**Four-wheeled outdoor patrol robot**

**Who and why**
- Water and power utilities guard large fenced sites with few people at night. They want an electric robot that drives a set route, looks around and closely watches what it finds.
- Every target is proved at acceptance. The utility's own fitters do the repairs, with hand tools and common spares.

**What it does**
- Patrols 8 hours on a charge, at up to 6 km/h
- Climbs 10° slopes and holds on them
- Turns round on a 6 m road without reversing
- Keeps all four wheels down with a 25 mm root under any one
- Gives all-round pictures, plus close-up and heat pictures from at least 1,050 mm up. That view turns endlessly and tilts from -20° to +90°, both at 70°/s
- Scans for obstacles over at least 260°, and senses close ones behind
- Has lamps, warning lights on both sides and speech
- Stops by a button on board or by radio, and keeps filming
- Can be pushed by hand when dead

**Limits**
- 1,650 mm long; 900 mm wide with wheels straight; 1,450 mm high in any viewing position
- 160 kg; 100 mm ground clearance, standing
- Sensor mounting on top carries 150 N
- Does not tip when pushed sideways at the top with 250 N on level ground

**Surroundings**
- -25 to 55 °C, rain, road spray, gravel and grass

**Must fit**
- The sites' charging docks: two 25 A contacts, 90 mm apart, 370 mm up, on a tongue leaning 23° from vertical, reached tail first

**Service**
- Battery changed on site without lifting the machine
- Top sensors removed as one unit

**Volume and cost**
- 200 a year
- Works cost of €30,000 each; all tooling together under €80,000

---

**Loads first**

At the 160 kg limit the robot weighs 1.57 kN. I allow 27% on the heaviest wheel: 424 N standing, 1.3 kN at 3 g. A 10° climb takes 273 N plus 46 N of rolling drag (3%), so 319 N.

**Driving and turning**

1. **Steered front wheels, driven rear wheels.** Skid steering would turn on the spot. But the tyres' sideways drag acts 475 mm from the middle and the drive forces only 305 mm, so it would tear up grass. Steering at 30° inside and 24° outside needs a path about 5.0 m wide, which the 6 m road allows.

2. **One transaxle.** Two wheel motors would double motor, controller and brake, against the cost aim. The climb asks 319 N × 0.2 m / 2 = 32 N m a wheel; the 800 W motor, 32:1 gearing and differential give 37 rated and 90 peak. The 6 N m brake holds 192 N m at the axle against 55. Its latching hand release frees a dead robot. The brake acts through the differential, so with an open one a slipping rear wheel would let the robot roll off a slope. A spring therefore locks it on slopes and with the brake, at a higher price, and a coil of 8 W frees it. Its 24 teeth fall in within 15° of wheel turn, or 52 mm of roll. A wheel that then drives alone slips at 0.8 × 424 N × 0.2 m = 68 N m, under the 90. Locked, the tightest turn takes about 2 × 0.8 × 392 N × 305 / 1,900 = 101 N more, from the motor or from whoever pushes.

3. **Rack steering.** With an 85 mm scrub lever allowed, turning both tyres at a standstill takes about 2 × 0.8 × 392 N × 85 mm = 53 N m. The servo's 14 N m on a 16.5 mm pinion radius gives 848 N, and 55 N m on the 65 mm arms. At full lock the arms shorten, the inner tie rod slants, and the rack needs about 1.07 kN, which the servo's 30 N m peak covers.

**Keeping four wheels down**

4. **Wishbones in front, a swing frame behind.** A rigid chassis would lift a wheel on the root. The front wheels move about 28 mm each way. The rear axle cannot roll against the body, so the front arms take up the twist, and that axle steadies the body against a light sideways push. Dampers, rod ends and ball joints are common bought types. The upper joint's M16 shank bends at its nut with 1.3 kN × 24.3 mm / 279 mm³ = 113 MPa.

**A frame inside, skins outside**

5. **Welded aluminium frame.** A load-bearing moulded hull would save parts but creep and move with heat. Rails are 30 × 30 × 3 mm 6061-T6, joined by 10 mm bulkheads. Without struts, the rear dampers' 2 kN a side would bend the top rails 286 mm behind the bulkhead: 572 N m / 2,657 mm³ = 215 MPa, too much beside a weld. Struts at 45° meet the rails 36 mm ahead of the damper line.

6. **Rotomoulded lower body, thermoformed top.** Injection moulds for 1.4 m shells would break the tooling budget. The lower body is about 410 mm deep. Drawn from sheet, it would stretch to well over twice its area and thin badly, so it is rotomoulded in HDPE with an even 4 mm wall. The shallower top is 3 mm ASA.

7. **Let the HDPE move.** It is fixed amidships only. At the posts it moves (200 - 23) × 10⁻⁶ × 489 mm × 45 K = 3.9 mm, inside 4.5 mm of play. Sun may heat the dark skin past about 72 °C, where that play is used up; its temperature must be measured, and the holes widened to suit. Glue does not hold on it, so lamps, sonars and warning lights have threaded barrels and nuts.

**Seeing**

8. **Three layers of sensors.** Eight cameras at 45° ring the mast. A 16-line lidar sits under a hood that leaves about 268° open. Eight twin ultrasonic sensors cover close range, two of them at the tail.

9. **Mast on the frame, not on the shell.** The shell lifts over the plain 160 mm tube. Neck, camera ring and head come off together with four screws and one plug.

10. **Worm drives for pan and tilt.** Spur gearing would need brakes; a worm with 3.6° of lead holds by itself.
   - Allowing 10 kg at 129 mm radius, reaching 70°/s in 0.1 s takes about 2 N m. Tilt, with 5 kg 30 mm off its axis, takes 1.5 N m. Each drive is rated at 3.5.
   - The stepper can give 0.32 N m × 50 × 0.37 = 5.9 N m near standstill; at 70°/s, or 583 rpm, its torque curve must still show 0.19 N m for the rated 3.5.
   - Friction hubs slip at 7 to 8 N m, so a shove puts at most 8 / 0.025 = 320 N on the teeth.
   - A 250 N push at the top, with the barrels at their highest, loads a pan bearing with up to 250 N × 217.5 / 20 = 2.7 kN, against roughly 2.9 kN static capacity: too thin a margin, so stronger bearings must go in.

**Power, stopping and heat**

11. **Battery low and crosswise.** 25.6 V × 100 Ah / 288 W = 8.9 hours. It stands level with the left door's sill and slides out.

12. **Stop the motion, not the cameras.** A button at each end and the radio feed a two-channel relay; one on the tail alone would be about 1.4 m away from whoever stands at the nose. It drops two contactors in series, which also applies the brake, and cuts the head motors. Computers stay live.

13. **Sealed units in a damp hull.** Suspension slots make a watertight hull impractical. Rubber baffles and a sheet roof shut off a wet bay, and exposed units are sealed. The control box sheds 75 W through 0.23 m² of fins: about 10 K over the body's air at 33 W/m²K.

14. **Cables inside.** Each cable that leaves the control box has a socket of its own. A slip ring serves endless pan, a loop serves tilt, and coiled slack lets the neck lift to be unplugged.

**How it is made at 200 a year**
- Frame, wishbones, swing frame, bumper: sawn, bent and laser-cut stock, welded in jigs; no dedicated moulds
- Hubs, axles, shafts, mast: turned
- Camera ring and head halves: investment cast, then bored
- Hood, lamp seats, hooks, bosses: printed PA12, so no moulds
- Control box, battery tray, lidar bridge, camera sleds: laser-cut and folded 5052
- Worm wheels: bought, since a throated wheel needs special cutting

**Assembly**
1. Weld and coat the frame; fit steering unit, drive controller and contactors.
2. Fit out the lower body and raise it round the frame.
3. Fit front dampers and tie rods, then the front corners, bolted in through the nose, and their hubs.
4. Hang swing frame and transaxle.
5. Slide in the battery; fit control box and lidar.
6. Fit bumper, mast, upper shell and wheels.
7. Fit camera ring, head and side panels.

**Service**
- Battery: remove both side panels (two screws each), unplug at the right end, undo four M8 screws, slide out to the left.
- Upper shell: take off the neck, undo four screws, lift, and unplug the two antenna leads.

**Check against the brief**
- 8 hours: not shown yet. The 8.9 rest on an allowed 288 W, of which driving (46 N × 1.67 m/s = 77 W) and the 12 V units (up to 155 W) leave 56 W for steering, head motors, brake and lock coils and all losses. The power budget must be worked out, with ageing and cold; to be tested in frost.
- 6 km/h: met by the drive: 3,000 rpm / 32 = 94 rpm on 400 mm tyres gives 7.1 km/h. Braked on the rear wheels, which braking itself unloads, it slows with a grip of 0.8 at 0.4 g / (1 + 0.8 × 420 / 950) = 0.3 g. With 0.1 s for relay and brake it runs on about 0.17 m + (1.67 m/s)² / (2 × 0.3 × 9.81 m/s²) = 0.64 m, too far for a contact strip; stopping short of a person is missed until the nose has a safety scanner, and then to be tested, in the wet too.
- 10° slope: met on dry ground. Motor and brake have the torque. Nose down, the slope takes 273 N × 420 / 950 = 121 N off the rear wheels, and locked they hold with a grip of 273 N / 652 N = 0.42. If only one of them grips, it needs 0.84 and may slide. Climbing needs 0.41 with half the weight on the rear. Wet grass, and a slippery patch under one rear wheel, are to be tested; wet grass can grip less than 0.4, and then the front wheels need brakes and drive as well.
- Turning: met, about 5.0 m.
- 25 mm root: met by geometry, 28 mm in front.
- Pictures: height met at 1,200 mm; pan and tilt ranges met; 70°/s and picture quality to be tested. All-round cover isn't shown: the ring cameras need lenses wider than 45°, still to be specified.
- Obstacle scan: met, about 268° past the hood, though in the rearmost 10° or so on each side the lowest beam grazes the roof's edge; rear sensing to be tested.
- Lamps, warning lights, speech: met, with two lamps, two lights a side and a 10 W speaker.
- Stopping: met, with filming kept.
- Pushing by hand: provided; effort to be tested, in turns too, since the differential stays locked. The steering servo has no release: whether the front wheels turn by hand through its 50:1 gearbox must be worked out, or a release added.
- Length: met, about 1,480 mm. Width: met, 786 mm.
- Height: met, 1,273 mm level and about 1,311 mm at the worst tilt.
- Mass: design figure 130 kg; the parts add up to about 141 kg. Both meet 160; to be weighed.
- Clearance: met standing, 120 mm under the bumper screws; about 92 mm at full bump.
- 150 N on top: to be proved by load test.
- 250 N push: missed. As a rigid body it tips at 1,275 N × 305 / 1,311 = 297 N, but from about 150 N one rear wheel lifts and the body leans on the front springs to their stops, 28 mm in 305. With its mass centred about 420 mm up, that shifts it 39 mm and leaves 1,275 N × 266 / 1,311 = 259 N before the tyres give, too little to count on. The track must grow by 100 mm, on longer wishbones and a longer rear axle: with the same wheel travel 1,275 N × 322 / 1,311 = 313 N, at 886 mm wide and about 5.2 m to turn. The damper leverage, tie rods and wheel arches for it have still to be worked out.
- Temperature, rain and spray: to be tested.
- Dock: positions met standing, 90 mm apart, leaning 23°, with the contact faces centred 372 - 6.1 × sin 23° = 370 mm up; docking is to be tested at the set ride height.
- Battery change and sensor removal: met.
- Repairs with hand tools: met for bolted units; pressed bearings and bushes need a press, so hubs, wishbones, swing frame, steering unit and head must be stocked complete.
- Cost and tooling: not costed. The single transaxle, mouldings, stock-cut frame and printed parts serve them, but quotes for parts and moulds must be in before release.

**Weak spots**
- There is no safety scanner and no contact strip. An outdoor safety scanner at the nose, and a strip on the tail that clears the dock's tongue, must feed the stop relay. A seat that gives the scanner a free view past the bumper, and a carrier that holds the strip behind the rear tyres and the stop button, have still to be worked out. The drive controller must hold reversing to 0.2 m/s, a limit still to be set up: with 0.1 s allowed for relay and brake, the robot runs on 20 + 5 = 25 mm, which the strip must give. Neither these nor the wider track and longer neck are in the model that follows, and all of them hold up its release.
- The barrels pass close to the head's base at steep tilt and could pinch a finger. The head needs a longer neck, slimmer below the drum, so that 25 mm stays open under the barrels' ends and between them and the neck at every tilt; that calls for stronger pan bearings and a head base to suit, still to be worked out, and takes a little from the tipping margin.
- The router is reached only by lifting the shell.

design.py (build123d, millimetres) builds the pieces and their assembly, and ends with product, the parts list, where each made piece names the folder of its shop programs. Its other words: bodies: what moves as one, the first standing still; joins: how the copies of a body hold; joints: a tree, each at 0 in the pose drawn; stops: copies that meet at the end of a range; loops: pins that close a linkage; couples: gears, screws, belts and cables; rolls: how it runs on the floor; springs: their two ends; cables: drawn only; order: each copy with the way it comes from, and how far; show: about six seconds of the product at work; along: threaded on before the wire is fixed; bends: pressed aside as the other moves; carries: the load of its use; yearly: how many are made in a year; spec: the ratings, loads, sizes and flows of such a product; drives: what moves each axis; tools: tool points with their payload. Part 1 of 5:

FILE: design.py
"""Four-wheeled outdoor patrol robot. The nose points to -y, its left is +x, the origin lies on the floor midway between the axles."""
import math
from collections import namedtuple
from copy import deepcopy
from functools import cache

from build123d import *

SIDES = (1, -1)  # left, right
PX, NX, PY, NY, PZ, NZ = (1, 0, 0), (-1, 0, 0), (0, 1, 0), (0, -1, 0), (0, 0, 1), (0, 0, -1)
# A hole starts at a point and runs along a way. Its kind is plain, blind, flat, ream, tap or tap through; sink is a countersink's diameter.
Drilling = namedtuple("Drilling", "at along d depth kind sink", defaults=("plain", 0))
PITCH = {3: 0.5, 4: 0.7, 5: 0.8, 6: 1, 6.35: 1.27, 8: 1.25, 10: 1.5, 12: 1.75, 16: 1.5, 20: 1.5, 22: 1.5, 24: 1, 30: 1.5, 32: 1.5, 36: 1.5}

# ---- Wheels
WHEELBASE, TRACK, TYRE_R, TYRE_W, TREAD_PITCHES = 950, 610, 200, 176, 30
FRONT_Y, REAR_Y = -WHEELBASE / 2, WHEELBASE / 2
RIM_R, RIM_HALF, DISC_X, DISC_T, STUD_CIRCLE, HUB_PILOT = 106, 73, 300, 4, 100, 60

WALL, ROOF_T, BOND, BED, EDGE_R = 4, 3, 0.2, 0.1, (9.3, 6)  # BOND is a glue line, BED the sealant under a screwed fitting
BELLY_Z, SILL_Z, ARCH_Z, CREASE_Z, SEAM_Z = 150, 207, 467, 477, 559
NOSE_Y, TAIL_Y, NOSE_FLAT, TAIL_FLAT, WAIST, FLANK_R, FLANK_END = -695, 695, 128, 80, 347, 4000, 250
BOW = [(168, -690), (198, -671), (240, -615), (290, -510), (322, -385)]
STERN = [(322, 365), (288, 462), (232, 563), (170, 655), (128, 688)]  # from ahead of the rear axle back to the tail
BELLY_SCALE, BAND_DRAFT, BELLY_HALF, FLANK_SPAN = (0.975, 0.8), 1.5, 292, (200, 530)
ARCH_SECTION = [(97, 100), (104, 175), (115, 250), (130, 312), (154, 378), (187, 427), (226, 459), (275, 480), (400, 505)]
KEEL_SECTION = [(60, 341), (115, 352), (154, 386), (187, 427), (226, 459), (275, 480), (400, 505)]
KEEL_Z, FRONT_ARCH, REAR_ARCH = 340, (-142, -314, 125), (192, 305, 70)  # y at the sill, y at the crown, radius
FULL_LOCK, FULL_BUMP, TYRE_RELIEF = 31, 28, (133, 100, -17)  # a ring about the front wheel's axis: its radius, its section's radius, its place along that axis
NOSE_SLOPE = math.degrees(math.atan(-NOSE_Y * (1 - BELLY_SCALE[1]) / (CREASE_Z - BELLY_Z)))
LAMP_X, LAMP_Z, NOSE_SONAR_X, NOSE_SONAR_Z = 146, 527, 145, 449
LIGHT_Y, LIGHT_Z, LIGHT_SIZE, SONAR_Y, SONAR_Z, STEM_D = 162, 523, (162, 29), 358, 526, 16
PANEL_OUTLINE, PANEL_RISE, PANEL_T = [(-297, 486), (-142, 238), (182, 238), (297, 486)], 17, 3
LAMP_THREAD, LAMP_SEATS, STEM_PEG, BOSS_D = 36, (1, -9), (20, 4.8), 9.7  # seats of a lamp's flange and nut; a peg beside each stem: x, diameter
WISHBONE_SLOTS, SLOT_HALF, SLOT_R, SLOT_FLOOR = [(152, 192), (235, 279)], 52, 6, 88  # z from and to; half their length; their corners; x of the cut's end
DAMPER_PORT, TIE_ROD_PORT = (369, 80), (240, 54)  # z, diameter

# ---- Upper shell
RIM_Z, DECK_Z, CABIN_Z, SEAL_SQUEEZE = 566, 583, (600, 760), 2.4
CABIN_FOOT = [(0, -597), (65, -586), (145, -545), (225, -452), (258, -325), (266, -200), (268, 0), (262, 200), (238, 400), (184, 525), (112, 610), (0, 638)]
CABIN_TOP = [(0, -492), (48, -484), (114, -452), (174, -386), (208, -290), (222, -185), (228, 0), (222, 195), (200, 385), (152, 500), (92, 575), (0, 598)]
ROOF_LINE = [(-600, 758), (-400, 767), (-200, 764), (0, 755), (200, 738), (400, 707), (600, 674), (800, 625)]
FOOT_LINE = [(-700, 614), (-500, 599), (-300, 587), (-100, 602), (100, 612), (300, 602), (500, 590), (700, 588)]
ROOF_CROWN, BLENDS, STATIONS, SPLIT = 900, (13, 20, 21), 96, 11
VISOR_OUTLINE, TRIM_T = [(-640, 626), (-203, 626, 45), (-150, 699, 12), (-640, 763)], 2
MAST_Y, MAST_D, COLLAR_D, COLLAR_Z = 396, 160, 182, 738
LIDAR_Y, LIDAR_D, LIDAR_Z, LIDAR_H, HOOD_R, HOOD_Z, HOOD_T, HOOD_WINDOW = -384, 103, 771, 72, 59, 864, 2, (785, 829)
ANTENNA_Y, STEM_L, ANTENNA_STUD = (-126, 580), 26, 34
PANEL_BEVELS = (0.4, 0.35, 0.4, 0.85)  # front, bottom, rear, top
DOOR_OUTLINE, DOOR_R, HOOK_Y, LOCK_Y, LOCK_Z = [(-205, 452), (-96, 262), (124, 262), (220, 452)], 12, (-150, 165), (-122, 160), 254
NOSE_PANEL, SLOT_Z, CHIN_Z, CHIN_SIZE, CHIN_T = [(123, 0), (82, 80, 36)], 437, 260, (180, 224, 18), 3
BUMPER_D, BUMPER_PATH = 25, [(70, -165, 137.5, 0), (70, -572, 137.5, 80), (112, -722, 226, 118), (130, -740, 374, 45)]  # x, y, z, bend radius
BAR_D, TUBE_WALL, BUMPER_WALL, BUMPER_BARS, BUMPER_BOLTS = 22, 2, 2.5, (184, 262), (-385, -185)

# ---- Mast and head
MAST_FOOT_Z, MAST_TOP_Z, RING_Z, RING_D, PORT_Z, PORTS = 568, 852, 890, 174, 928, 8
FLARE_Z, FLANGE_Z, FLANGE_W, FLANGE_T, FLANGE_BOLT = (968, 1004), 1032, 188, 8, 78
FLANGE_RIM, EDGE_BREAK = [(FLANGE_W / 2, 8), (FLANGE_W / 2 - 6, 5)], 0.5  # half width and corner radius, outside and inside; the chamfer on the ring's cut edges
BASE_D, BASE_H, BASE_FLAT, TILT_Z, DRUM_R, DRUM_HALF, HEAD_WALL = 172, 68, 82, 1200, 73, 80, 4
BARREL_X, BARREL_D, BARREL_FLATS, BARREL_ENDS, BARREL_SCREWS, WINDOW_D, CAP_T = 129, 110, 94, (-87, 79), 49, 68, 5
SHADE_T, SHADE_R, SHADE_GAP, SHADE_DROP, SHADE_ENDS, SHADE_KNEE, SHADE_WRAP = 2, 62, 4, 30, (-103, 91), (6, 3), 99
NECK_FLOOR, TILT_BEARING_X, TILT_SEAT, TIE_Y, DOWELS = (-69, -61), 62, 36.98, 62, [(0, 65), (-50, -65)]  # inside the head
GEAR_M, WHEEL_TEETH, WORM_D, TILT_WHEEL_X, PAN_WHEEL_Z, PAN_BOLTS = 1, 50, 16, 18, 1068, 34
WORM_GAP, WORM_FEET, DRIVER_FEET = (GEAR_M * WHEEL_TEETH + WORM_D) / 2, (-16, 8), [(-38, 22), (-38, -22)]
TILT_RANGE, STOP_R, STOP_LEAD, STOP_PIN_X = (-20, 90), 28, 17.5, -56  # two posts meet a pin in the tilt shaft 2 degrees past each end

# ---- Frame
RAIL, RAIL_WALL, LOW_RAIL_X, TOP_RAIL_X, SIDE_RAIL_X, LOW_RAIL_Z, TOP_RAIL_Z, CROSS_Z = 30, 3, 40, 85, 150, 169, 543, 513
BAY, BULKHEAD_T, BATTERY_BAY, RAIL_END, POST_X, POST_Y, POST_TOP = 50, 10, (-86, 114), 510, 274, (-400, 410), 556
BATTERY, TRAY_T, TRAY_Z, BRIDGE_Y, BRIDGE_Z = (460, 196, 178), 3, 265, (-450, -338), 661
STRUT, STRUT_RUN, WET_BAY_Z = 25, 250, (440, 460)  # the roof of the wet bay, and the top of its walls

# ---- Suspension and steering
PIVOT_X, PIVOT_Z, KINGPIN_X, ARM_DROP, BALL_W, EYE_D, EYE_L = 70, (172, 260), 240, 10, 22, 28, 30
ARM_L, ARM_SLOPE = math.hypot(KINGPIN_X - PIVOT_X, ARM_DROP), math.degrees(math.atan2(ARM_DROP, KINGPIN_X - PIVOT_X))
BUSH_ROOM, FORK_PLAY = 6.4, 0.2  # the flanges of a bush and a sleeve, 3 each, and their end play; what two sleeves are shorter than their fork until the bolt is tight
STUD_SEAT = 14  # from the middle of a ball joint to the upright
ARM_BLOCK, LEG_Y, EAR_X, EAR_RISE, HANGER_DROP = (100, 138), (BAY - BUSH_ROOM - EYE_L / 2, 12.5), 121, 20, 28
LEG_D, ARM_BAR, SWING_TUBE, NOTCH_TIP = 20, (50, 25), (30, 25), 7
DAMPER_L, DAMPER_STROKE, DAMPER_W = 240, 20, 20
SWING_Y, SWING_BRACE_Y, AXLE_PAD = 158, 270, 34
STEER_BALL, RACK_Y, RACK_Z, RACK_BALL_X, RACK_TRAVEL, RACK_M, PINION_TEETH = (230, FRONT_Y + 65, 235), -385, 243, 90, 28, 1.5, 22
PINION_Y, RACK_BOX = RACK_Y + 10 - RACK_M + RACK_M * PINION_TEETH / 2, (36, FRONT_Y + BAY + BULKHEAD_T, -327, RACK_Z - 26, RACK_Z + 32)

# ---- Electrics
BOX_SIZE, BOX_Y, BOX_Z, BOX_T, BOX_FEET = (360, 440, 100), -40, 573, 2, 190
STOP_Z, CONTACT_X, CONTACT_Z, SPEAKER_Z, VISOR_EYE_Z, CABLE_Z = 532, 45, 372, 430, 712, 285
TAIL_SONAR_Z, HULL_FAN_Y, FAN_W, FAN_H, FAN_PITCH, LIDAR_LEAD = 494, 450, 80, 25, 71.5, (30, 63)  # the lidar's lead: its hole, and how far that lies behind the axis


# ================================================================ Features
def rod(d, a, b, mode=Mode.ADD):
    way = Vector(b) - Vector(a)
    add(Solid.make_cylinder(d / 2, way.length, Plane(Vector(a), z_dir=way)), mode=mode)


def bore(d, a, b):
    rod(d, a, b, Mode.SUBTRACT)


def block(x0, x1, y0, y1, z0, z1, r=0, about=Axis.Z, mode=Mode.ADD):
    box = Solid.make_box(x1 - x0, y1 - y0, z1 - z0, Plane((x0, y0, z0)))
    add(box.fillet(r, box.edges().filter_by(about)) if r else box, mode=mode)


def outline(corners, r=0):
    """A flat face through corners (x, y) or (x, y, radius)."""
    turn = sum(a[0] * b[1] - b[0] * a[1] for a, b in zip(corners, [*corners[1:], corners[0]]))
    face = Face(Wire.make_polygon([c[:2] for c in (corners if turn > 0 else corners[::-1])]))
    for c in corners:
        if radius := c[2] if len(c) > 2 else r:
            face = face.fillet_2d(radius, [face.vertices().sort_by_distance((c[0], c[1], 0))[0]])
    return face


def prism(face, plane, start, end, mode=Mode.ADD):
    extrude(plane.offset(start) * face, amount=end - start, dir=plane.z_dir, mode=mode)


def turned(profile, mode=Mode.ADD):
    """Revolves corners (radius, z) about z."""
    revolve(Plane.XZ * outline(profile), Axis.Z, mode=mode)


def bolt_circle(r, count, start=0):
    return [(r * math.cos(a), r * math.sin(a)) for a in (math.radians(start + 360 * k / count) for k in range(count))]


def both(half):
    """The corners of one side, and back along the other."""
    return [*half, *((-c[0], *c[1:]) for c in reversed(half) if c[0])]


def core_drill(h):
    """Diameter and depth of the drill that starts a hole."""
    if "tap" in h.kind:
        return round(h.d - PITCH[h.d] + 0.01, 1), h.depth + 2 * PITCH[h.d]
    return (h.d - 0.3, h.depth) if h.kind == "ream" else (h.d, h.depth)


def drilled(holes):
    cuts = []
    for h in holes:
        mouth, (core, deep) = Plane(Vector(h.at), z_dir=Vector(h.along)), core_drill(h)
        side = [(h.sink / 2, 0), (h.d / 2, (h.sink - h.d) / 2)] if h.sink else [(h.d / 2, 0)]
        floor = [(core / 2, h.depth), (core / 2, deep), (0, deep + 0.3 * core)] if h.kind == "tap" else [(0, h.depth + 0.3 * h.d * (h.kind == "blind"))]
        cuts.append(mouth.location * Solid.revolve(Plane.XZ * outline([(0, 0), *side, (h.d / 2, h.depth), *floor]), 360, Axis.Z))
    add(cuts, mode=Mode.SUBTRACT)


def keyed(width, reach, z0, z1):
    """A keyway to DIN 6885 in a bore along z."""
    block(0, reach, -width / 2, width / 2, z0, z1, mode=Mode.SUBTRACT)


def threads(holes, male=False):
    return [{"male": male, "d": h.d, "pitch": PITCH[h.d], "from": list(h.at), "to": list(Vector(h.at) + Vector(h.along) * h.depth)} for h in holes if "tap" in h.kind]


def at(point, z=PZ, x=None):
    """A place whose z axis points the given way."""
    return Plane(Vector(point), x_dir=x, z_dir=Vector(z)).location


def round_piece(profile, holes=()):
    with BuildPart() as piece:
        turned(profile)
        if holes:
            drilled(holes)
    return piece.part


def ring(inside, outside, length, edge=0):
    """The section of a plain ring, its outer edges chamfered."""
    a, b = inside / 2, outside / 2
    return [(a, 0), (b - edge, 0), (b, edge), (b, length - edge), (b - edge, length), (a, length)] if edge else [(a, 0), (b, 0), (b, length), (a, length)]


def plate(face, thickness, holes=(), windows=()):
    with BuildPart() as piece:
        extrude(face, thickness, dir=PZ)
        for window in windows:
            extrude(window, thickness, dir=PZ, mode=Mode.SUBTRACT)
        if holes:
            drilled(holes)
    return piece.part


def through(points, d, thickness, kind="plain", sink=0):
    return [Drilling((x, y, thickness), NZ, d, thickness, kind, sink) for x, y in points]


def rectangle(x0, x1, y0, y1, r=0):
    return outline([(x0, y0), (x1, y0), (x1, y1), (x0, y1)], r)


def disc(d, x=0, y=0):
    return Face(Wire.make_circle(d / 2, Plane((x, y, 0))))


# ================================================================ Body surfaces
def curve(rows, y):
    """A smooth B-spline value along evenly spaced rows (y, value)."""
    values = [v for _, v in rows]
    values = [2 * values[0] - values[1], *values, 2 * values[-1] - values[-2]]
    place = (y - rows[0][0]) / (rows[1][0] - rows[0][0])
    k = min(max(int(place), 0), len(rows) - 2)
    t, (a, b, c, d) = place - k, values[k:k + 4]
    return (a * (1 - t) ** 3 + b * (3 * t ** 3 - 6 * t * t + 4) + c * (-3 * t ** 3 + 3 * t * t + 3 * t + 1) + d * t ** 3) / 6


def roof_z(x, y):
    return curve(ROOF_LINE, y) - x * x / (2 * ROOF_CROWN)


def stations(half):
    """Evenly spaced points all round, from the left half of an outline."""
    left = [half.position_at(2 * k / STATIONS) for k in range(STATIONS // 2 + 1)]
    return left + [Vector(-p.X, p.Y, p.Z) for p in left[-2:0:-1]]


@cache
def waistline():
    """The left half of the body in plan: flat nose, bow, flank arc, stern, flat tail."""
    lean = math.asin(FLANK_END / FLANK_R)
    x = WAIST - FLANK_R * (1 - math.cos(lean))
    bow = Edge.make_spline([Vector(p) for p in ((NOSE_FLAT, NOSE_Y), *BOW, (x, -FLANK_END))], [Vector(PX), Vector(math.sin(lean), math.cos(lean))], scale=False)
    stern = Edge.make_spline([Vector(p) for p in ((x, FLANK_END), *STERN, (TAIL_FLAT, TAIL_Y))], [Vector(-math.sin(lean), math.cos(lean)), Vector(NX)], scale=False)
    flank = Edge.make_three_point_arc((x, -FLANK_END), (WAIST, 0), (x, FLANK_END))
    return Wire([Edge.make_line((0, NOSE_Y), (NOSE_FLAT, NOSE_Y)), bow, flank, stern, Edge.make_line((TAIL_FLAT, TAIL_Y), (0, TAIL_Y))])


@cache
def plan():
    return stations(waistline())


def onward(points, k):
    n = len(points)
    return ((points[(k + 1) % n] - points[k - 1]) * 8 - points[(k + 2) % n] + points[k - 2]).normalized()


def level(points, z, out=0):
    """An outline at height z, moved outward."""
    return [Vector(p.X, p.Y, z) + onward(points, k).cross(Vector(PZ)) * out for k, p in enumerate(points)]


def hoop(points):
    """A smooth closed line through the stations, in four lengths: left, tail, right, nose."""
    n = len(points)
    rate = lambda k: ((points[(k + 1) % n] - points[(k - 1) % n]) * 8 - points[(k + 2) % n] + points[(k - 2) % n]) / 12
    joints = [SPLIT, n // 2 - SPLIT, n // 2 + SPLIT, n - SPLIT, n + SPLIT]
    return Wire([Edge.make_spline([points[k % n] for k in range(a, b + 1)], [rate(a), rate(b)], parameters=list(range(b - a + 1)), scale=False) for a, b in zip(joints, joints[1:])])


def rulings(low, high, inset):
    """The straight lines between two outlines, moved square to the surface."""
    return [[ring[k] - onward(ring, k).cross(high[k] - low[k]).normalized() * inset for ring in (low, high)] for k in range(len(low))]


def slice_at(lines, z):
    return [a + (b - a) * ((z - a.Z) / (b.Z - a.Z)) for a, b in lines]


def skin_point(t, z):
    """A point of the lower body's left half: t runs from 0 at the nose to 1 at the tail."""
    p, down = waistline().position_at(t), max(CREASE_Z - z, 0) / (CREASE_Z - BELLY_Z)
    p += waistline().tangent_at(t).cross(Vector(PZ)) * (BAND_DRAFT * max(z - CREASE_Z, 0) / (SEAM_Z - CREASE_Z))
    return Vector(p.X * (1 - down * (1 - BELLY_SCALE[0])), p.Y * (1 - down * (1 - BELLY_SCALE[1])), z)


@cache
def on_body(side, z, y=None, x=None):
    """A place on the flank (at y) or on the bow (at x): z outward, y up."""
    low, high = 0, 0.9 if x is None else 0.4
    for _ in range(22):
        t = (low + high) / 2
        low, high = (t, high) if (skin_point(t, z).Y < y if x is None else skin_point(t, z).X < x) else (low, t)
    p, along = skin_point(t, z), skin_point(t + 0.001, z) - skin_point(t - 0.001, z)
    out = along.cross(skin_point(t, z + 1) - p)
    return at((side * p.X, p.Y, z), (side * out.X, out.Y, out.Z), (along.X, side * along.Y, 0))


def on_roof(y):
    return at((0, y, roof_z(0, y)), (0, roof_z(0, y - 0.5) - roof_z(0, y + 0.5), 1), PX)


def pierce(place, d, reach=12):
    """A hole square through a shell's wall."""
    mouth = Plane(place)
    return Drilling(tuple(mouth.origin + mouth.z_dir * reach), tuple(-mouth.z_dir), d, 2 * reach + WALL)


def hollowed(outer, inner, end):
    """The wall between two bodies, open at their top (end -1) or bottom (end 0)."""
    skins = [body.faces().sort_by(Axis.Z) for body in (outer, inner)]
    lids = [faces.pop(end) for faces in skins]
    return Solid(Shell([*skins[0], *skins[1], Face(lids[0].outer_wire(), [lids[1].outer_wire()])])).fix()


def under_roof(y0, y1):
    """What lies under the middle of the roof and its bond line."""
    ribs = []
    for y in (y0 + (y1 - y0) * k / 4 for k in range(5)):
        crown = [(x, y, roof_z(x, y) + BOND) for x in (-80, 0, 80)]
        ribs.append(Wire([Edge.make_three_point_arc(*crown), *Wire.make_polygon([crown[2], (80, y, 600), (-80, y, 600), crown[0]], close=False).edges()]))
    return Solid.make_loft(ribs)


def on_end(end, x, z):
    """A place on the flat of the nose (end -1) or the tail (end 1): z outward, y up."""
    slope = BAND_DRAFT / (SEAM_Z - CREASE_Z) if z >= CREASE_Z else math.tan(math.radians(NOSE_SLOPE))
    return at((x, end * (TAIL_Y + slope * (z - CREASE_Z)), z), (0, end, -slope), (-end, 0, 0))


def arch_edge(section, inset, steps):
    """Points along a wheel arch's cross section, moved into the body."""
    path = Edge.make_spline([Vector(p) for p in section])
    return [path.position_at(k / steps) - path.tangent_at(k / steps).cross(Vector(PZ)) * inset for k in range(steps + 1)]


def arch_x(z, inset):
    """Half the room between the front arches at a height."""
    edge = arch_edge(ARCH_SECTION, inset, 60)
    a, b = next((a, b) for a, b in zip(edge, edge[1:]) if b.Y > z)
    return a.X + (b.X - a.X) * (z - a.Y) / (b.Y - a.Y)


def arch_room(section, arch, inset):
    """The room of a wheel arch: its cross section, cut off by the side view, with the corner between them blended."""
    edge = arch_edge(section, inset, 60)
    foot = [edge[-1], Vector(edge[-1].X, 50), Vector(edge[0].X, 50), edge[0]]
    sill, crown, radius = arch
    end, slope = math.copysign(1, sill), (crown - sill) / (ARCH_Z - SILL_Z)
    wall_y = lambda z: sill + slope * (z - SILL_Z) - end * inset * math.hypot(1, slope)
    top = ARCH_Z + inset
    with BuildPart() as room:
        prism(Face(Wire([Edge.make_spline(edge), *Wire.make_polygon(foot, close=False).edges()])), Plane.XZ, -900, 900)
        prism(outline([(wall_y(110), 110), (wall_y(top), top, radius + inset), (end * 800, top), (end * 800, 110)]), Plane.YZ, -390, 390, Mode.INTERSECT)
        corner = [e for e in room.edges() if abs((e @ 0.5).X) < 380 and abs((e @ 0.5).Y) < 790 and (e @ 0.5).Z > 111]
        corner = [e for e in corner if any(e.is_same(o) for f in room.faces().filter_by(GeomType.EXTRUSION) for o in f.edges())]
        fillet(corner, 18 + inset)
    return room.part


def tyre_relief(inset):
    """A shallow dish in the left front arch's wall, which keeps it 15 mm from the tyre's shoulder at full lock and full bump"""
    radius, section, along = TYRE_RELIEF
    wheel = Pos(KINGPIN_X, FRONT_Y, TYRE_R + FULL_BUMP) * Rot(0, 0, FULL_LOCK) * at((TRACK / 2 - KINGPIN_X + along, 0, 0), PX, NZ)
    return wheel * Solid.make_torus(radius, section + inset)


@cache
def tub_body(inset):
    """The lower body as a solid, or with an inset the room inside it."""
    crease = level(plan(), CREASE_Z)
    belly = [Vector(p.X * BELLY_SCALE[0], p.Y * BELLY_SCALE[1], BELLY_Z) for p in plan()]
    low, band = rulings(belly, crease, inset), rulings(crease, level(plan(), SEAM_Z, BAND_DRAFT), inset)
    knee = [(a + b) / 2 for a, b in zip(slice_at(low, CREASE_Z), slice_at(band, CREASE_Z))]
    rings = slice_at(low, BELLY_Z - 20), knee, slice_at(band, SEAM_Z)
    bevel = math.atan2(SILL_Z - BELLY_Z, WAIST * BELLY_SCALE[0] - BELLY_HALF)
    x, z, edge = BELLY_HALF - inset * math.tan(bevel / 2), BELLY_Z + inset, EDGE_R[inset > 0]
    front, relief = arch_room(ARCH_SECTION, FRONT_ARCH, inset), tyre_relief(inset)
    rooms = [front, front.mirror(Plane.YZ), arch_room([*((-a, b) for a, b in KEEL_SECTION[::-1]), (0, KEEL_Z), *KEEL_SECTION], REAR_ARCH, inset)]
    with BuildPart() as body:
        add(Solid.make_loft([hoop(r) for r in rings], ruled=True))
        prism(outline(both([(x, z, 20 - inset), (x + 600 * math.cos(bevel), z + 600 * math.sin(bevel))])), Plane.XZ, -900, 900, Mode.INTERSECT)
        add(rooms, mode=Mode.SUBTRACT)
        fillet(sharp_edges(body.part, CREASE_Z - 1), edge)
        add([relief, relief.mirror(Plane.YZ)], mode=Mode.SUBTRACT)
        fillet(sharp_edges(body.part, CREASE_Z - 1), edge)
    return body.part


def sharp_edges(solid, below):
    """The edges under a height at which two faces meet at an angle."""
    sides = {}
    for face in solid.faces():
        for e in face.edges():
            sides.setdefault(e, []).append(face)
    return [e for e, f in sides.items() if len(f) == 2 and (e @ 0.5).Z < below and f[0].normal_at(e @ 0.5).get_angle(f[1].normal_at(e @ 0.5)) > 8]


@cache
def cabin_outlines():
    return [stations(Edge.make_spline([Vector(x, y, z) for x, y in half], [Vector(PX), Vector(NX)], scale=False)) for half, z in zip((CABIN_FOOT, CABIN_TOP), CABIN_Z)]


@cache
def shell_bands(inset):
    """The upper shell from its rim to the middle of the roof, as bands of outlines: rim, round, deck, cove, cabin wall, shoulder, roof."""
    def meets(a, b, height):
        p = a
        for _ in range(8):
            p = a + (b - a) * ((height(p) - a.Z) / (b.Z - a.Z))
        return p

    def moved(points, ways):
        return [p - onward(points, k).cross(ways[k]).normalized() * inset for k, p in enumerate(points)]

    walls = list(zip(*cabin_outlines()))
    corners = [level(plan(), RIM_Z, BAND_DRAFT + 1), level(plan(), DECK_Z, BAND_DRAFT),
               [meets(a, b, lambda p: curve(FOOT_LINE, p.Y)) for a, b in walls], [meets(a, b, lambda p: roof_z(p.X, p.Y)) for a, b in walls]]
    pole = Vector(0, ANTENNA_Y[0])
    on_roof = lambda p, f: Vector(p.X * f, y := pole.Y + (p.Y - pole.Y) * f, roof_z(p.X * f, y))
    corners.append([on_roof(p, 1 - BLENDS[2] / math.hypot(p.X, p.Y - pole.Y)) for p in corners[3]])
    rounds = []
    for before, corner, after, size in zip(corners, corners[1:], corners[2:], BLENDS):
        first = [c + (b - c).normalized() * size for b, c in zip(before, corner)]
        last = after if after is corners[-1] else [c + (a - c).normalized() * size for a, c in zip(after, corner)]
        rounds.append([moved([f * (1 - t) ** 2 + c * (2 * t * (1 - t)) + l * t * t for f, c, l in zip(first, corner, last)],
                             [(c - f) * (1 - t) + (l - c) * t for f, c, l in zip(first, corner, last)]) for t in (0, 0.25, 0.5, 0.75, 1)])
    roof = [moved([on_roof(p, f) for p in corners[4]], [on_roof(p, f - 0.01) - on_roof(p, f + 0.01) for p in corners[4]]) for f in (0.84, 0.67, 0.5, 0.33, 0.16)]
    eye = level([on_roof(p, 0.005) for p in corners[4]], roof_z(0, pole.Y) - inset)
    return [[level(corners[0], RIM_Z, -inset), rounds[0][0]], rounds[0], [rounds[0][-1], rounds[1][0]], rounds[1], [rounds[1][-1], rounds[2][0]], rounds[2], [rounds[2][-1], *roof, eye]]


def skinned(bands, caps=()):
    """A solid inside lofted bands and flat caps."""
    faces = [f for band in bands for f in Shell.make_loft([hoop(r) for r in band], ruled=len(band) == 2).faces()]
    return Solid(Shell(faces + [Face(hoop(r)) for r in caps])).fix()


@cache
def shell_body(inset, foot=RIM_Z):
    """The upper shell as a solid with the mast collar, or with an inset the room inside it."""
    rim, *bands = shell_bands(inset)
    bands.insert(0, [slice_at(zip(*rim), foot), rim[1]])
    r = COLLAR_D / 2 - inset
    with BuildPart() as body:
        add(skinned(bands, (bands[0][0], bands[-1][-1])))
        add(Pos(0, MAST_Y) * round_piece([(0, 660), (r + 2, 660), (r - 1, COLLAR_Z - inset, 6 - inset), (0, COLLAR_Z - inset)]))
        fillet(body.faces().filter_by(GeomType.CONE).edges().filter_by(GeomType.BSPLINE), 3 + inset)
    return body.part


def cabin_cone(inset, low, high):
    lines = rulings(*cabin_outlines(), inset)
    return Solid.make_loft([hoop(r) for r in (slice_at(lines, low), slice_at(lines, high))], ruled=True)


def flank_x(y, z):
    """Half the body's width on the flank under the crease."""
    down = (CREASE_Z - z) / (CREASE_Z - BELLY_Z)
    sx, sy = (1 - down * (1 - s) for s in BELLY_SCALE)
    return sx * (WAIST - FLANK_R + math.sqrt(FLANK_R ** 2 - (y / sy) ** 2))


def flank_body(out):
    """What lies inside the flank, moved outward."""
    faces = [Face(Wire([Edge.make_three_point_arc(*((flank_x(y, z) + out, y, z) for y in (-340, 0, 340))),
                        *Wire.make_polygon([(flank_x(340, z) + out, 340, z), (250, 340, z), (250, -340, z), (flank_x(340, z) + out, -340, z)], close=False).edges()])) for z in FLANK_SPAN]
    return Solid.make_loft([f.outer_wire() for f in faces], ruled=True)


def shrunk(corners, by):
    """A convex outline with each side moved inward by its own amount."""
    lines = []
    for a, b, d in zip(corners, [*corners[1:], corners[0]], by):
        n = Vector(a[1] - b[1], b[0] - a[0]).normalized()
        lines.append((n.X, n.Y, n.X * a[0] + n.Y * a[1] + d))
    return [((c * e - b * f) / (a * e - b * d), (a * f - c * d) / (a * e - b * d)) for (a, b, c), (d, e, f) in zip([lines[-1], *lines], lines)]


@cache
def panel_body(inset):
    """The left side panel as a solid: a bevelled trapezoid that follows the flank."""
    rings = []
    for rise in (-34, PANEL_RISE - inset):
        corners = shrunk(PANEL_OUTLINE, [rise * s + inset * math.hypot(1, s) for s in PANEL_BEVELS])
        lifted = lambda a, b, t: Vector(flank_x(y := a[0] + (b[0] - a[0]) * t, z := a[1] + (b[1] - a[1]) * t) + rise, y, z)
        front, bottom, rear, top = ((corners[a], corners[b]) for a, b in ((1, 0), (1, 2), (2, 3), (0, 3)))
        rings.append([*(Edge.make_spline([lifted(*ends, k / 4) for k in range(5)]) for ends in (bottom, top)), *(Edge.make_line(lifted(*ends, 0), lifted(*ends, 1)) for ends in (front, rear))])
    caps = [Face.make_surface_from_curves(*edges[:2]) for edges in rings]
    with BuildPart() as body:
        add(Solid(Shell(caps + [Face.make_surface_from_curves(a, b) for a, b in zip(*rings)])).fix())
        back = body.faces().sort_by(SortBy.AREA)[-1]
        fillet([e for e in body.edges() if e not in back.edges()], PANEL_T + 1 - inset)
    return body.part


# ================================================================ Shells, trim and outside fittings
LAMPS = [on_body(s, LAMP_Z, x=LAMP_X) for s in SIDES]
NOSE_SONARS = [on_body(s, NOSE_SONAR_Z, x=NOSE_SONAR_X) for s in SIDES]
FLANK_SONARS = [on_body(s, SONAR_Z, e * SONAR_Y) for s in SIDES for e in SIDES]
RED_LIGHTS, BLUE_LIGHTS = ([on_body(s, LIGHT_Z, e * LIGHT_Y) for s in SIDES] for e in SIDES)
TAIL_SONARS = [on_end(1, s * CONTACT_X, TAIL_SONAR_Z) for s in SIDES]
PANEL_LOCKS = {s: [on_body(s, LOCK_Z, y) for y in LOCK_Y] for s in SIDES}
POSTS = [(s * POST_X, y) for y in POST_Y for s in SIDES]
# The lower body is fixed to the frame only by the last two floor bolts, midway between the posts. From -25 to 55 C it moves up to 3.9 mm
# at the posts and the bumper's sleeves, where it slides with 4.5 mm of play all round
FLOOR_BOLTS, SLIDE_PLAY, POST_D, CRUSH_D = [(s * (LOW_RAIL_X + RAIL), y) for y in (*BUMPER_BOLTS, sum(POST_Y) / 2) for s in SIDES], 4.5, 20, 14
STEMS = NOSE_SONARS + FLANK_SONARS + TAIL_SONARS + RED_LIGHTS + BLUE_LIGHTS
NOSE_TOP, NOSE_SLOT, CHIN, SPEAKER = on_end(-1, 0, CREASE_Z), on_end(-1, 0, SLOT_Z), on_end(-1, 0, CHIN_Z), on_end(1, 0, SPEAKER_Z)
DEPTH_EYE_D, DEPTH_EYES, DEPTH_FEET = 32, [(s * 36, 0) for s in SIDES], [(a * 72, b * 12) for a in SIDES for b in SIDES]
NOSE_STOP_AT = (0, 36, 5.3)  # the second stop button, on the face of the nose panel
NOSE_STOP = NOSE_TOP * Pos(*NOSE_STOP_AT)
NOSE_BOSSES, CHIN_CLIPS, SPEAKER_BOLTS = [(s * 55, 35) for s in SIDES], [(a * 45, b * 70) for a in SIDES for b in SIDES], bolt_circle(35, 4, 45)
FAN_BOLTS = [(a * FAN_PITCH / 2, b * FAN_PITCH / 2) for a in SIDES for b in SIDES]
CABLE_PORT = at((0, REAR_ARCH[0] + (REAR_ARCH[1] - REAR_ARCH[0]) * (CABLE_Z - SILL_Z) / (ARCH_Z - SILL_Z), CABLE_Z), (0, ARCH_Z - SILL_Z, REAR_ARCH[0] - REAR_ARCH[1]))
TUB_HOLES = [
    *(pierce(p, LAMP_THREAD + 0.5) for p in LAMPS), *(pierce(p, STEM_D + 0.5) for p in STEMS), *(pierce(p * Pos(STEM_PEG[0], 0), STEM_PEG[1] + 0.2) for p in STEMS),
    *(Drilling((s * 190, FRONT_Y, DAMPER_PORT[0]), (-s, 0, 0), DAMPER_PORT[1], 70, "blind") for s in SIDES),
    *(pierce(p, 10) for s in SIDES for p in PANEL_LOCKS[s]),
    *(pierce(place * Pos(p), d) for place, points, d in ((NOSE_SLOT, DEPTH_EYES, DEPTH_EYE_D), (NOSE_SLOT, DEPTH_FEET, 8.5), (NOSE_TOP, NOSE_BOSSES, 10.5), (CHIN, CHIN_CLIPS, 8)) for p in points),
    *(Drilling((s * 150, RACK_Y - 6, TIE_ROD_PORT[0]), (-s, 0, 0), TIE_ROD_PORT[1], 60, "blind") for s in SIDES),
    *(Drilling((s * SIDE_RAIL_X, 240, TYRE_R), NY, 56, 100) for s in SIDES), *(Drilling((s * SIDE_RAIL_X, POST_Y[1] - 13, 320), PZ, 68, 140) for s in SIDES),  # swing frame
    *(Drilling((x, y, ARCH_Z - 1), PZ, POST_D + 2 * SLIDE_PLAY, WALL + 2) for x, y in POSTS),
    *(Drilling((x, y, BELLY_Z - 1), PZ, CRUSH_D + 2 * SLIDE_PLAY if y in BUMPER_BOLTS else 13, WALL + 2) for x, y in FLOOR_BOLTS),
    *(Drilling((0, y, z - 1), PZ, 8, WALL + 2) for y, z in ((FRONT_Y, BELLY_Z), (145, BELLY_Z), (REAR_Y + 60, KEEL_Z))),  # drains
    pierce(NOSE_STOP, 22.5), *(pierce(on_end(1, s * CONTACT_X, STOP_Z), 22.5) for s in SIDES), *(pierce(on_end(1, s * CONTACT_X, CONTACT_Z), STEM_D + 0.5) for s in SIDES),
    *(pierce(SPEAKER * Pos(p), 10) for p in [(0, 0), *bolt_circle(17, 6)]), *(pierce(SPEAKER * Pos(p), 5) for p in SPEAKER_BOLTS), pierce(CABLE_PORT, 40),  # speaker, motor cables
    *(Drilling((s * PIVOT_X, -620, z), PY, 24, 75) for s in SIDES for z in PIVOT_Z),  # for the wishbones' bolts and their driver, behind the chin guard
    *(Drilling((x, HULL_FAN_Y + y, KEEL_Z - 3), PZ, d, WALL + 6) for points, d in (([(0, 0)], FAN_W - 4), (FAN_BOLTS, 5)) for x, y in points),  # air inlet
]
HOOD_SCREWS = [on_roof(y) for y in (-288, -250)]
SHELL_HOLES = [
    Drilling((0, MAST_Y, COLLAR_Z + 1), NZ, MAST_D + 2, WALL + 2), Drilling((0, LIDAR_Y + LIDAR_LEAD[1], 770), NZ, LIDAR_LEAD[0], 20), Drilling((0, LIDAR_Y, 770), NZ, LIDAR_D + 3, 20),
    *(Drilling((0, y, roof_z(0, y) + 8), NZ, 26, 20) for y in ANTENNA_Y), *(pierce(p, 4.5, 3) for p in HOOD_SCREWS),
    Drilling((0, -560, VISOR_EYE_Z), PY, 40, 75),
]


def wishbone_slots(inset=0):
    return [rectangle(FRONT_Y - SLOT_HALF + inset, FRONT_Y + SLOT_HALF - inset, low + inset, high - inset, SLOT_R - inset) for low, high in WISHBONE_SLOTS]


def make_lower_body():
    with BuildPart() as piece:
        add(hollowed(tub_body(0), tub_body(WALL), -1))
        for start in (-370, 300):
            prism(outline(DOOR_OUTLINE, DOOR_R), Plane.YZ, start, start + 70, Mode.SUBTRACT)  # battery doors
        for slot in wishbone_slots():
            for start in (-SLOT_FLOOR - 50, SLOT_FLOOR):
                prism(slot, Plane.YZ, start, start + 50, Mode.SUBTRACT)
        drilled(TUB_HOLES)
    return piece.part


def make_upper_shell():
    with BuildPart() as piece:
        add(hollowed(shell_body(0), shell_body(ROOF_T), 0))
        drilled(SHELL_HOLES)
    return piece.part


def make_visor():
    with BuildPart() as piece:
        outer, inner = (rulings(*cabin_outlines(), -d) for d in (BOND + TRIM_T, BOND))
        rings = [slice_at(outer, 610), slice_at(outer, 755), slice_at(inner, 755), slice_at(inner, 610)]
        add(skinned([[a, b] for a, b in zip(rings, [*rings[1:], rings[0]])]))
        prism(outline(VISOR_OUTLINE), Plane.YZ, -400, 400, Mode.INTERSECT)
    return piece.part


def deck_rings():
    """Outer and inner edge of the deck panel, below and above."""
    (a, b), (c, d) = shell_bands(-BOND)[2], shell_bands(-BOND - TRIM_T)[2]
    raised = lambda low, high: [p + Vector(0, 0, TRIM_T ** 2 / (q - p).Z) for p, q in zip(low, high)]
    return [a, raised(a, c), raised(b, d), b]


def make_deck_panel():
    rings = deck_rings()
    with BuildPart() as piece:
        add(skinned([[a, b] for a, b in zip(rings, [*rings[1:], rings[0]])]))
    return piece.part


# A channel grips the upper shell's edge. The lower body's edge sinks into the wide crown under it, and stays on it as it moves 2.8 mm in and 2.2 mm out with the weather
SEAM_SECTION = [(2.2, SEAM_Z - SEAL_SQUEEZE), (2.2, RIM_Z + 1.8), (1, RIM_Z + 1.8), (1.1, RIM_Z), (-2.1, RIM_Z), (-2.3, RIM_Z + 1.8), (-4.5, RIM_Z + 8), (-6, RIM_Z + 8),
                (-6, RIM_Z), (-10, RIM_Z - 1), (-10, SEAM_Z - SEAL_SQUEEZE)]  # outward from the lower body's edge, z


def make_seam_seal():
    rings = [level(plan(), z, BAND_DRAFT + out) for out, z in SEAM_SECTION]
    with BuildPart() as piece:
        add(skinned([[a, b] for a, b in zip(rings, [*rings[1:], rings[0]])]))
    return piece.part


def roof_seal():
    """A dam round the lidar's foot and its lead"""
    d, back = LIDAR_LEAD
    return (disc(2 * (HOOD_R - HOOD_T)) + disc(d + 16, 0, back)).face(), 20, [], [(disc(LIDAR_D - 4) + disc(d, 0, back)).face()]


def lidar_lip():
    return roof_seal()[0], 1, [], [disc(LIDAR_D - 1)]  # roofs the dam


def make_lidar_lip():
    return plate(*lidar_lip())


def make_roof_seal():
    return plate(*roof_seal())


def collar_seal():
    return disc(MAST_D + 10), 2, [], [disc(MAST_D - 2)]  # a lip round the mast


def make_collar_seal():
    return plate(*collar_seal())


# A side panel hangs on two hooks behind the top edge of its door; two security screws go up through its bottom bevel
LOCK_SLOPE, LOCK_DROP = PANEL_BEVELS[1] + 0.03, LOCK_Z - PANEL_OUTLINE[1][1]  # the bevel against the leaning flank
LOCK_SEAT = at((0, 8 * LOCK_SLOPE - LOCK_DROP, 8), (0, -1, LOCK_SLOPE))
PANEL_HOLES = {s: [pierce(p * LOCK_SEAT, 5.5, 0.5) for p in PANEL_LOCKS[s]] for s in SIDES}
HOOK_TOP, HOOK_W = PANEL_RISE - PANEL_T - BOND, 40
PANEL_HOOK = [(-0.3, HOOK_TOP), (-30, HOOK_TOP), (-30, HOOK_TOP - 3), (-5, HOOK_TOP - 3, 2), (-5, -WALL - 4.5, 2), (8, -WALL - 4.5), (8, -WALL - 2.5), (4, -WALL - 0.1), (-0.3, -WALL - 0.1)]


@cache
def make_left_panel():
    with BuildPart() as piece:
        add(panel_body(0))
        add(flank_body(1), mode=Mode.SUBTRACT)
        add(panel_body(PANEL_T), mode=Mode.SUBTRACT)
        drilled(PANEL_HOLES[1])
    return piece.part


def make_right_panel():
    with BuildPart() as piece:
        add(make_left_panel())
        mirror(about=Plane.YZ, mode=Mode.REPLACE)
    return piece.part


def make_panel_hook():
    with BuildPart() as piece:
        prism(outline(PANEL_HOOK), Plane.YZ, -HOOK_W / 2, HOOK_W / 2)
    return piece.part


def wall_boss(x, y):
    """It passes through the lower body's wall and takes an insert, for a screw and a wide washer from inside"""
    rod(BOSS_D, (x, y, 1), (x, y, -WALL))
    bore(5, (x, y, -WALL), (x, y, 6.5 - WALL))


def make_panel_block():
    under, seat = lambda z: z * LOCK_SLOPE - LOCK_DROP + (PANEL_T + 0.05) * math.hypot(1, LOCK_SLOPE), Plane(LOCK_SEAT)
    with BuildPart() as piece:
        prism(outline([(under(BED), BED), (8, BED), (8, 12.5), (under(12.5), 12.5)]), Plane.YZ, -8, 8)
        wall_boss(0, 0)
        bore(5, seat.origin, seat.origin - seat.z_dir * 10.5)
    return piece.part


def panel_seal(side):
    with BuildPart() as piece:
        prism(outline(shrunk(DOOR_OUTLINE, [-10.5] * 4), DOOR_R + 10.5) - outline(shrunk(DOOR_OUTLINE, [-0.5] * 4), DOOR_R + 0.5), Plane.YZ, 300, 380)
        add(flank_body(HOOK_TOP + 0.1), mode=Mode.INTERSECT)
        add(flank_body(-2), mode=Mode.SUBTRACT)
        if side < 0:
            mirror(about=Plane.YZ, mode=Mode.REPLACE)
    return piece.part


def grommet(inside, hole):
    a, b, c = inside / 2, hole / 2, hole / 2 + 2
    return round_piece([(a, 2), (c, 2), (c, 0), (b, 0), (b, -WALL), (b + 0.7, -WALL), (b, -WALL - 2), (a, -WALL - 2)])


def make_nose_panel():
    (foot, _), (top, high, r) = NOSE_PANEL
    with BuildPart() as piece:
        prism(outline(both(NOSE_PANEL)), Plane.XY, 2 * BED, 1.8)
        loft([Pos(0, 0, z) * outline(both([(foot - 1.1 * d, 0), (top - 0.6 * d, high - d, r - d)])) for z, d in ((1.8, 7), (5.3, 12))], ruled=True)
        bore(22.5, (*NOSE_STOP_AT[:2], 0), (*NOSE_STOP_AT[:2], 6))
        for x, y in NOSE_BOSSES:
            wall_boss(x, y)
    return piece.part


def nose_window():
    return outline(both([(96, -34), (104, 34)]), 22), TRIM_T, [], []


def make_nose_window():
    return plate(*nose_window())


# The window's carrier has four standoffs through the wall. The depth camera is screwed to them, metal to metal, and its gasket holds the carrier against the nose
CARRIER_T, TAPE_T, DEPTH_STANDOFF, DEPTH_FLANGE = 1, 0.5, (7.1, 8), (-82, 82, -20, 20, 6)
DEPTH_FACE = BED + CARRIER_T - DEPTH_STANDOFF[1]


def window_carrier():
    return nose_window()[0], CARRIER_T, through(DEPTH_FEET, DEPTH_STANDOFF[0], CARRIER_T), [disc(DEPTH_EYE_D, *p) for p in DEPTH_EYES]


def make_window_carrier():
    return plate(*window_carrier())


def make_window_tape():
    face, _, _, eyes = window_carrier()
    return plate(face, TAPE_T, windows=eyes)


def camera_gasket():
    return rectangle(*DEPTH_FLANGE), 4, [], [*(disc(7.5, *p) for p in DEPTH_FEET), *(disc(30, *p) for p in DEPTH_EYES)]  # squeezed to 2.9


def make_camera_gasket():
    return plate(*camera_gasket())

def chin_body(inset, foot=0):
    width, height, rise = CHIN_SIZE
    with BuildPart() as body:
        loft([Pos(0, 0, z) * outline(shrunk(both([(width / 2, -height / 2), (width / 2, height / 2)]), [z * s + inset * math.hypot(1, s) for s in (0.6, 1, 0.6, 0.6)])) for z in (foot, rise - inset)], ruled=True)
        fillet(body.edges().filter_by(lambda e: e.center().Z > 1), CHIN_T + 1 - inset)
    return body.part


def make_chin_guard():
    with BuildPart() as piece:
        add(chin_body(0))
        add(chin_body(CHIN_T), mode=Mode.SUBTRACT)
    return piece.part


def make_chin_clip():
    """Its foot is bonded in the chin guard; its slit barb snaps through the nose, and pulls out again for the wishbones' bolts"""
    top, barb = CHIN_SIZE[2] - CHIN_T - BOND, -WALL - 2 * BOND
    with BuildPart() as piece:
        turned([(0, barb - 6), (3, barb - 6), (4.5, barb - 0.6), (3.8, barb), (3.8, 0), (5.5, 0), (5.5, top - 1.5), (10, top - 1.5), (10, top), (0, top)])
        block(-1.5, 1.5, -6, 6, barb - 6, 9, mode=Mode.SUBTRACT)
    return piece.part


def hood_body(inset):
    low, high = HOOD_WINDOW
    with BuildPart() as body:
        with BuildSketch(Plane.XY.offset(750)):
            with Locations((0, LIDAR_Y + 150)):
                SlotCenterToCenter(300, 2 * (HOOD_R - inset), rotation=90)
        extrude(amount=HOOD_Z - 740)
        front, foot, knee, brow = shrunk([(-470, 750), (-209, 750), (-304, HOOD_Z), (-470, HOOD_Z)], (0, inset, inset, 0))
        prism(outline([front, foot, (*knee, 36 - inset), brow]), Plane.YZ, -80, 80, Mode.INTERSECT)
        fillet([e for e in sharp_edges(body.part, 900) if e.center().Z > 751], 5 - inset)
        window = shrunk([(-470, low), (-277, low), (-297, high), (-470, high)], [-inset] * 4)
        prism(outline(window, 5 + inset), Plane.YZ, -80, 80, Mode.SUBTRACT)
    return body.part


def make_lidar_hood():
    with BuildPart() as piece:
        add(hood_body(0))
        add(hood_body(HOOD_T), mode=Mode.SUBTRACT)
        for place in HOOD_SCREWS:
            prism(disc(11) + rectangle(1 - HOOD_R, HOOD_R - 1, -1.25, 1.25), Plane(place), -4, 13)  # ribs with bosses
        bore(LIDAR_D + 3, (0, LIDAR_Y, 740), (0, LIDAR_Y, HOOD_Z - 10))
        prism(disc(30, 0, LIDAR_Y) - disc(26, 0, LIDAR_Y), Plane.XY, LIDAR_Z + LIDAR_H + 2, HOOD_Z - 1)  # props the hood on the lidar under a hand
        add(under_roof(-480, -190), mode=Mode.SUBTRACT)
        drilled([pierce(p, 3, 14) for p in HOOD_SCREWS])
        drilled([Drilling((HOOD_R + 1, y, roof_z(HOOD_R, y)), NX, 5, 5) for y in (-318, -275)])  # drains
    return piece.part


def stem_top(y, down=0):
    return 0, y, round(roof_z(0, y)) + 15 - down


def antenna_stem(y):
    with BuildPart() as piece:
        rod(42, stem_top(y), stem_top(y, 25))
        add(Pos(0, 0, 0.1 * (y > 0)) * under_roof(y - 40, y + 40), mode=Mode.SUBTRACT)
        rod(25.4, stem_top(y), stem_top(y, STEM_L))
        bore(16.5, stem_top(y), stem_top(y, STEM_L))
    return piece.part


def make_front_stem():
    return antenna_stem(ANTENNA_Y[0])


def make_rear_stem():
    return antenna_stem(ANTENNA_Y[1])


def make_antenna():
    return round_piece([(0, -ANTENNA_STUD), (8, -ANTENNA_STUD), (8, 0), (69, 0, 2), (69, 11, 3), (56, 12, 3), (42, 35, 12), (0, 37)])  # with its adapter from 5/8-11 to an M16 stud as one piece


# The 16-line puck's foot: 1/4-20 UNC in the middle, two 4 mm dowels 88.9 apart, the lead at its side
LIDAR_DOWELS, LIDAR_FEET, LIDAR_PLATE_T, LIDAR_GLAND = bolt_circle(88.9 / 2, 2), bolt_circle(34, 3, 90), 10, (0, LIDAR_D / 2 + 4, 6)
LIDAR_HOLES = [Drilling((0, 0, 0), PZ, 6.35, 8, "tap"), *(Drilling((x, y, 0), PZ, 4.1, 6) for x, y in LIDAR_DOWELS)]


def make_lidar():
    r = LIDAR_D / 2
    with BuildPart() as piece:
        turned([(0, 0), (r, 0), (r, 13), (r - 0.5, 13), (r - 0.5, 59), (r, 59), (r, LIDAR_H, 4), (0, LIDAR_H)])
        rod(8, (0, 0, LIDAR_GLAND[2]), LIDAR_GLAND)
        drilled(LIDAR_HOLES)
    return piece.part


def lidar_plate():
    t = LIDAR_PLATE_T
    return disc(LIDAR_D), t, [*through([(0, 0)], 6.8, t), *through(LIDAR_FEET, 5, t, "tap through"), *through(LIDAR_DOWELS, 4, t, "ream")], []


def make_lidar_plate():
    return plate(*lidar_plate())


def make_lamp_body():
    r, seat = LAMP_THREAD / 2, LAMP_SEATS[0]
    return round_piece([(0, -34), (r - 1, -34), (r - 1, -21), (r, -20), (r, seat), (20.8, seat), (20.8, seat + 1.5, 1), (18.5, seat + 1.5), (16.3, 0.5), (16, -5), (0, -5)])


def lamp_seat(d, inset, flat):
    """A ring between the curve of the bow and a flat seat for the lamp's flange or nut"""
    bow, lamp = hoop(level(plan(), LAMP_Z, BAND_DRAFT * (LAMP_Z - CREASE_Z) / (SEAM_Z - CREASE_Z) - inset)), Plane(LAMPS[0])
    wall = [Vector(p.X, p.Z) for p in (lamp.to_local_coords(bow.closest_points(lamp.origin + lamp.x_dir * x)[0]) for x in range(-28, 29, 7))]
    back = Wire.make_polygon([wall[-1], (wall[-1].X, flat), (wall[0].X, flat), wall[0]], close=False)
    with BuildPart() as piece:
        prism(Face(Wire([Edge.make_spline(wall), *back.edges()])), Plane.XZ, -d, d)
        prism(disc(d) - disc(LAMP_THREAD + 0.5), Plane.XY, -20, 20, Mode.INTERSECT)
    return piece.part


def make_lamp_bezel():
    return lamp_seat(42, -BED, LAMP_SEATS[0])


def make_lamp_saddle():
    return lamp_seat(46, WALL + BED, LAMP_SEATS[1])


def make_lamp_lens():
    with BuildPart() as piece:
        with Locations((0, 0, -19)):
            Sphere(21)
        split(bisect_by=Plane.XY.offset(-5))
    return piece.part


def stem():
    """A threaded stem for a panel nut, and a peg against turning"""
    rod(STEM_D, (0, 0, 1), (0, 0, -16))
    rod(STEM_PEG[1], (STEM_PEG[0], 0, 1), (STEM_PEG[0], 0, -7))


def sonar(lean):
    """A twin-eye block on a stem; its face leans against its back."""
    face = Pos(0, 0, 8) * Rot(-lean, 0, 0)
    with BuildPart() as piece:
        prism(rectangle(-29, 29, -13.5, 13.5, 3), Plane(face), -20, 0)
        fillet(piece.faces().sort_by(Axis.Z)[-1].edges(), 1)
        split(bisect_by=Plane.XY.offset(BED))
        for y in (-13, 7):
            block(-33, 33, y, y + 6, BED, 4, 2.5)
        stem()
        for s in SIDES:
            prism(disc(23, s * 13.5) - disc(19.5, s * 13.5), Plane(face), -1.5, 1, Mode.SUBTRACT)
    return piece.part


def make_flank_sonar():
    return sonar(0)


def make_nose_sonar():
    return sonar(NOSE_SLOPE / 2)


def make_side_light():
    length, height = LIGHT_SIZE
    with BuildPart() as piece:
        block(-length / 2, length / 2, -height / 2, height / 2, -3, 5, 4)
        rod(2 * FLANK_R + 6, (0, -20, -FLANK_R), (0, 20, -FLANK_R), Mode.INTERSECT)
        bore(2 * (FLANK_R + BED), (0, -20, -FLANK_R), (0, 20, -FLANK_R))
        stem()
    return piece.part


# ================================================================ Bumper
@cache
def bumper_corners():
    return [(Vector(c[:3]), c[3]) for c in both(BUMPER_PATH)]


@cache
def bumper_line():
    corners, edges = bumper_corners(), []
    start = corners[0][0]
    for (a, _), (b, r), (c, _) in zip(corners, corners[1:], corners[2:]):
        into, out = (b - a).normalized(), (c - b).normalized()
        back = r * math.tan(math.radians(into.get_angle(out)) / 2)
        edges += [Edge.make_line(start, b - into * back), Edge.make_tangent_arc(b - into * back, into, start := b + out * back)]
    return Wire([*edges, Edge.make_line(start, corners[-1][0])])


BUMPER_HOLES = [Drilling((x, y, BELLY_Z - BUMPER_D), PZ, CRUSH_D, BUMPER_D) for x, y in FLOOR_BOLTS[:4]]
CRUSH_SLEEVE = ring(9, CRUSH_D, BUMPER_D + WALL)  # through hoop and belly, so that the screws clamp solid metal


def make_bumper_hoop():
    with BuildPart() as piece:
        sweep(at(BUMPER_PATH[0][:3], NY) * (disc(BUMPER_D) - disc(BUMPER_D - 2 * BUMPER_WALL)), bumper_line())
        drilled(BUMPER_HOLES)
    return piece.part


def make_crush_sleeve():
    return round_piece(CRUSH_SLEEVE)


def make_tube_plug():
    r = BUMPER_D / 2 - BUMPER_WALL + 0.02
    return round_piece([(0, 0), (r - 2, 0), (r - 2, -11), (r - 1, -11), (r, -9), (r, 0), (r + 1.8, 0), (r + 1.8, 3, 2), (0, 3)])  # its ribs as they lie in the tube


def bar_seat(z):
    """Where the hoop's left leg passes a height, and its way there."""
    low, high = 0.2, 0.43
    for _ in range(24):
        t = (low + high) / 2
        low, high = (t, high) if bumper_line().position_at(t).Z < z else (low, t)
    return bumper_line().position_at(t), bumper_line().tangent_at(t)


def bar_notches(z):
    p, way = bar_seat(z)
    return [Drilling((s * (p.X - 20 * way.X), -20 * way.Y, -20 * way.Z), (s * way.X, way.Y, way.Z), BUMPER_D + 0.4, 40) for s in SIDES]


def bar_half(z):
    return round(bar_seat(z)[0].X - 6)


def bumper_bar(z):
    with BuildPart() as piece:
        prism(disc(BAR_D) - disc(BAR_D - 2 * TUBE_WALL), Plane.YZ, -bar_half(z), bar_half(z))
        drilled(bar_notches(z))
    return piece.part


def make_low_bar():
    return bumper_bar(BUMPER_BARS[0])


def make_middle_bar():
    return bumper_bar(BUMPER_BARS[1])


# ================================================================ Wheels: z points outboard
def across(half):
    """A section (radius, z) that is the same on both sides of the wheel's middle."""
    return [*half, *((c[0], -c[1], *c[2:]) for c in reversed(half))]


def make_tyre():
    # Carcass and knobs as one solid
    w, pitch = TYRE_W / 2, 360 / TREAD_PITCHES
    shoulder = [(-15, 51), (9, 45), (15, 61), (13, 95), (-12, 95), (-12, 67)]
    chevron = [(-24, 2), (2, 2), (8, 16), (23, 35), (-2, 42), (-7, 27), (-19, 16)]
    crown = round_piece(across([(184, 46), (172, 72), (160, w - 9), (160, w), (184, w - 4), (195, 71), (TYRE_R, 44)]))
    knobs = [Rot(0, 0, 180) * crown & Solid.extrude(Plane.YZ.offset(140) * outline(k), (70, 0, 0)) for k in (shoulder, chevron)]
    with BuildPart() as piece:
        turned(across([(182, 44), (168, 70), (148, w - 9, 30), (118, 69), (101.5, 56), (101.5, 66), (RIM_R, 66), (RIM_R, 72), (116, 79), (144, w, 50), (178, 78), (188, 63), (TYRE_R - 8, 43)]))
        add([Rot(0, 0, (k + turn / 360) * pitch) * Rot(turn, 0, 0) * deepcopy(knob) for k in range(TREAD_PITCHES) for turn in (0, 180) for knob in knobs], clean=False)
    return piece.part


DISC_Z, STUDS = DISC_X - TRACK / 2, bolt_circle(STUD_CIRCLE / 2, 4, 45)


def rim_barrel():
    outer = [(91, 10), (95, 30), (101.5, 50), (101.5, 66), (RIM_R, 66), (RIM_R, RIM_HALF, 2.5)]
    inner = [(99, RIM_HALF, 3), (98, 51), (92, 31), (88, 10)]
    turned([*outer, *inner, *((c[0], -c[1], *c[2:]) for c in reversed(outer + inner))])


def make_front_rim():
    with BuildPart() as piece:
        turned([(HUB_PILOT / 2 + 0.1, DISC_Z), (89, DISC_Z), (89, DISC_Z + 14), (82, DISC_Z + DISC_T), (40, DISC_Z + DISC_T), (36, DISC_Z + 8), (HUB_PILOT / 2 + 0.1, DISC_Z + 8)])
        rim_barrel()
        with BuildSketch(Plane.XY.offset(DISC_Z)):
            with PolarLocations(69, 4):
                Ellipse(10, 26)
            with Locations(*STUDS):
                Circle(5.5)
            with PolarLocations(47, 4):
                Circle(1.5)
        extrude(amount=DISC_T, mode=Mode.SUBTRACT)
        with BuildSketch(Plane.XY.offset(DISC_Z)):
            with PolarLocations(HUB_PILOT / 2, 4, 45):
                Rectangle(12, 22)
            Circle(HUB_PILOT / 2 + 3, mode=Mode.INTERSECT)
        extrude(amount=8, mode=Mode.SUBTRACT)  # reliefs round the hub cap
    return piece.part
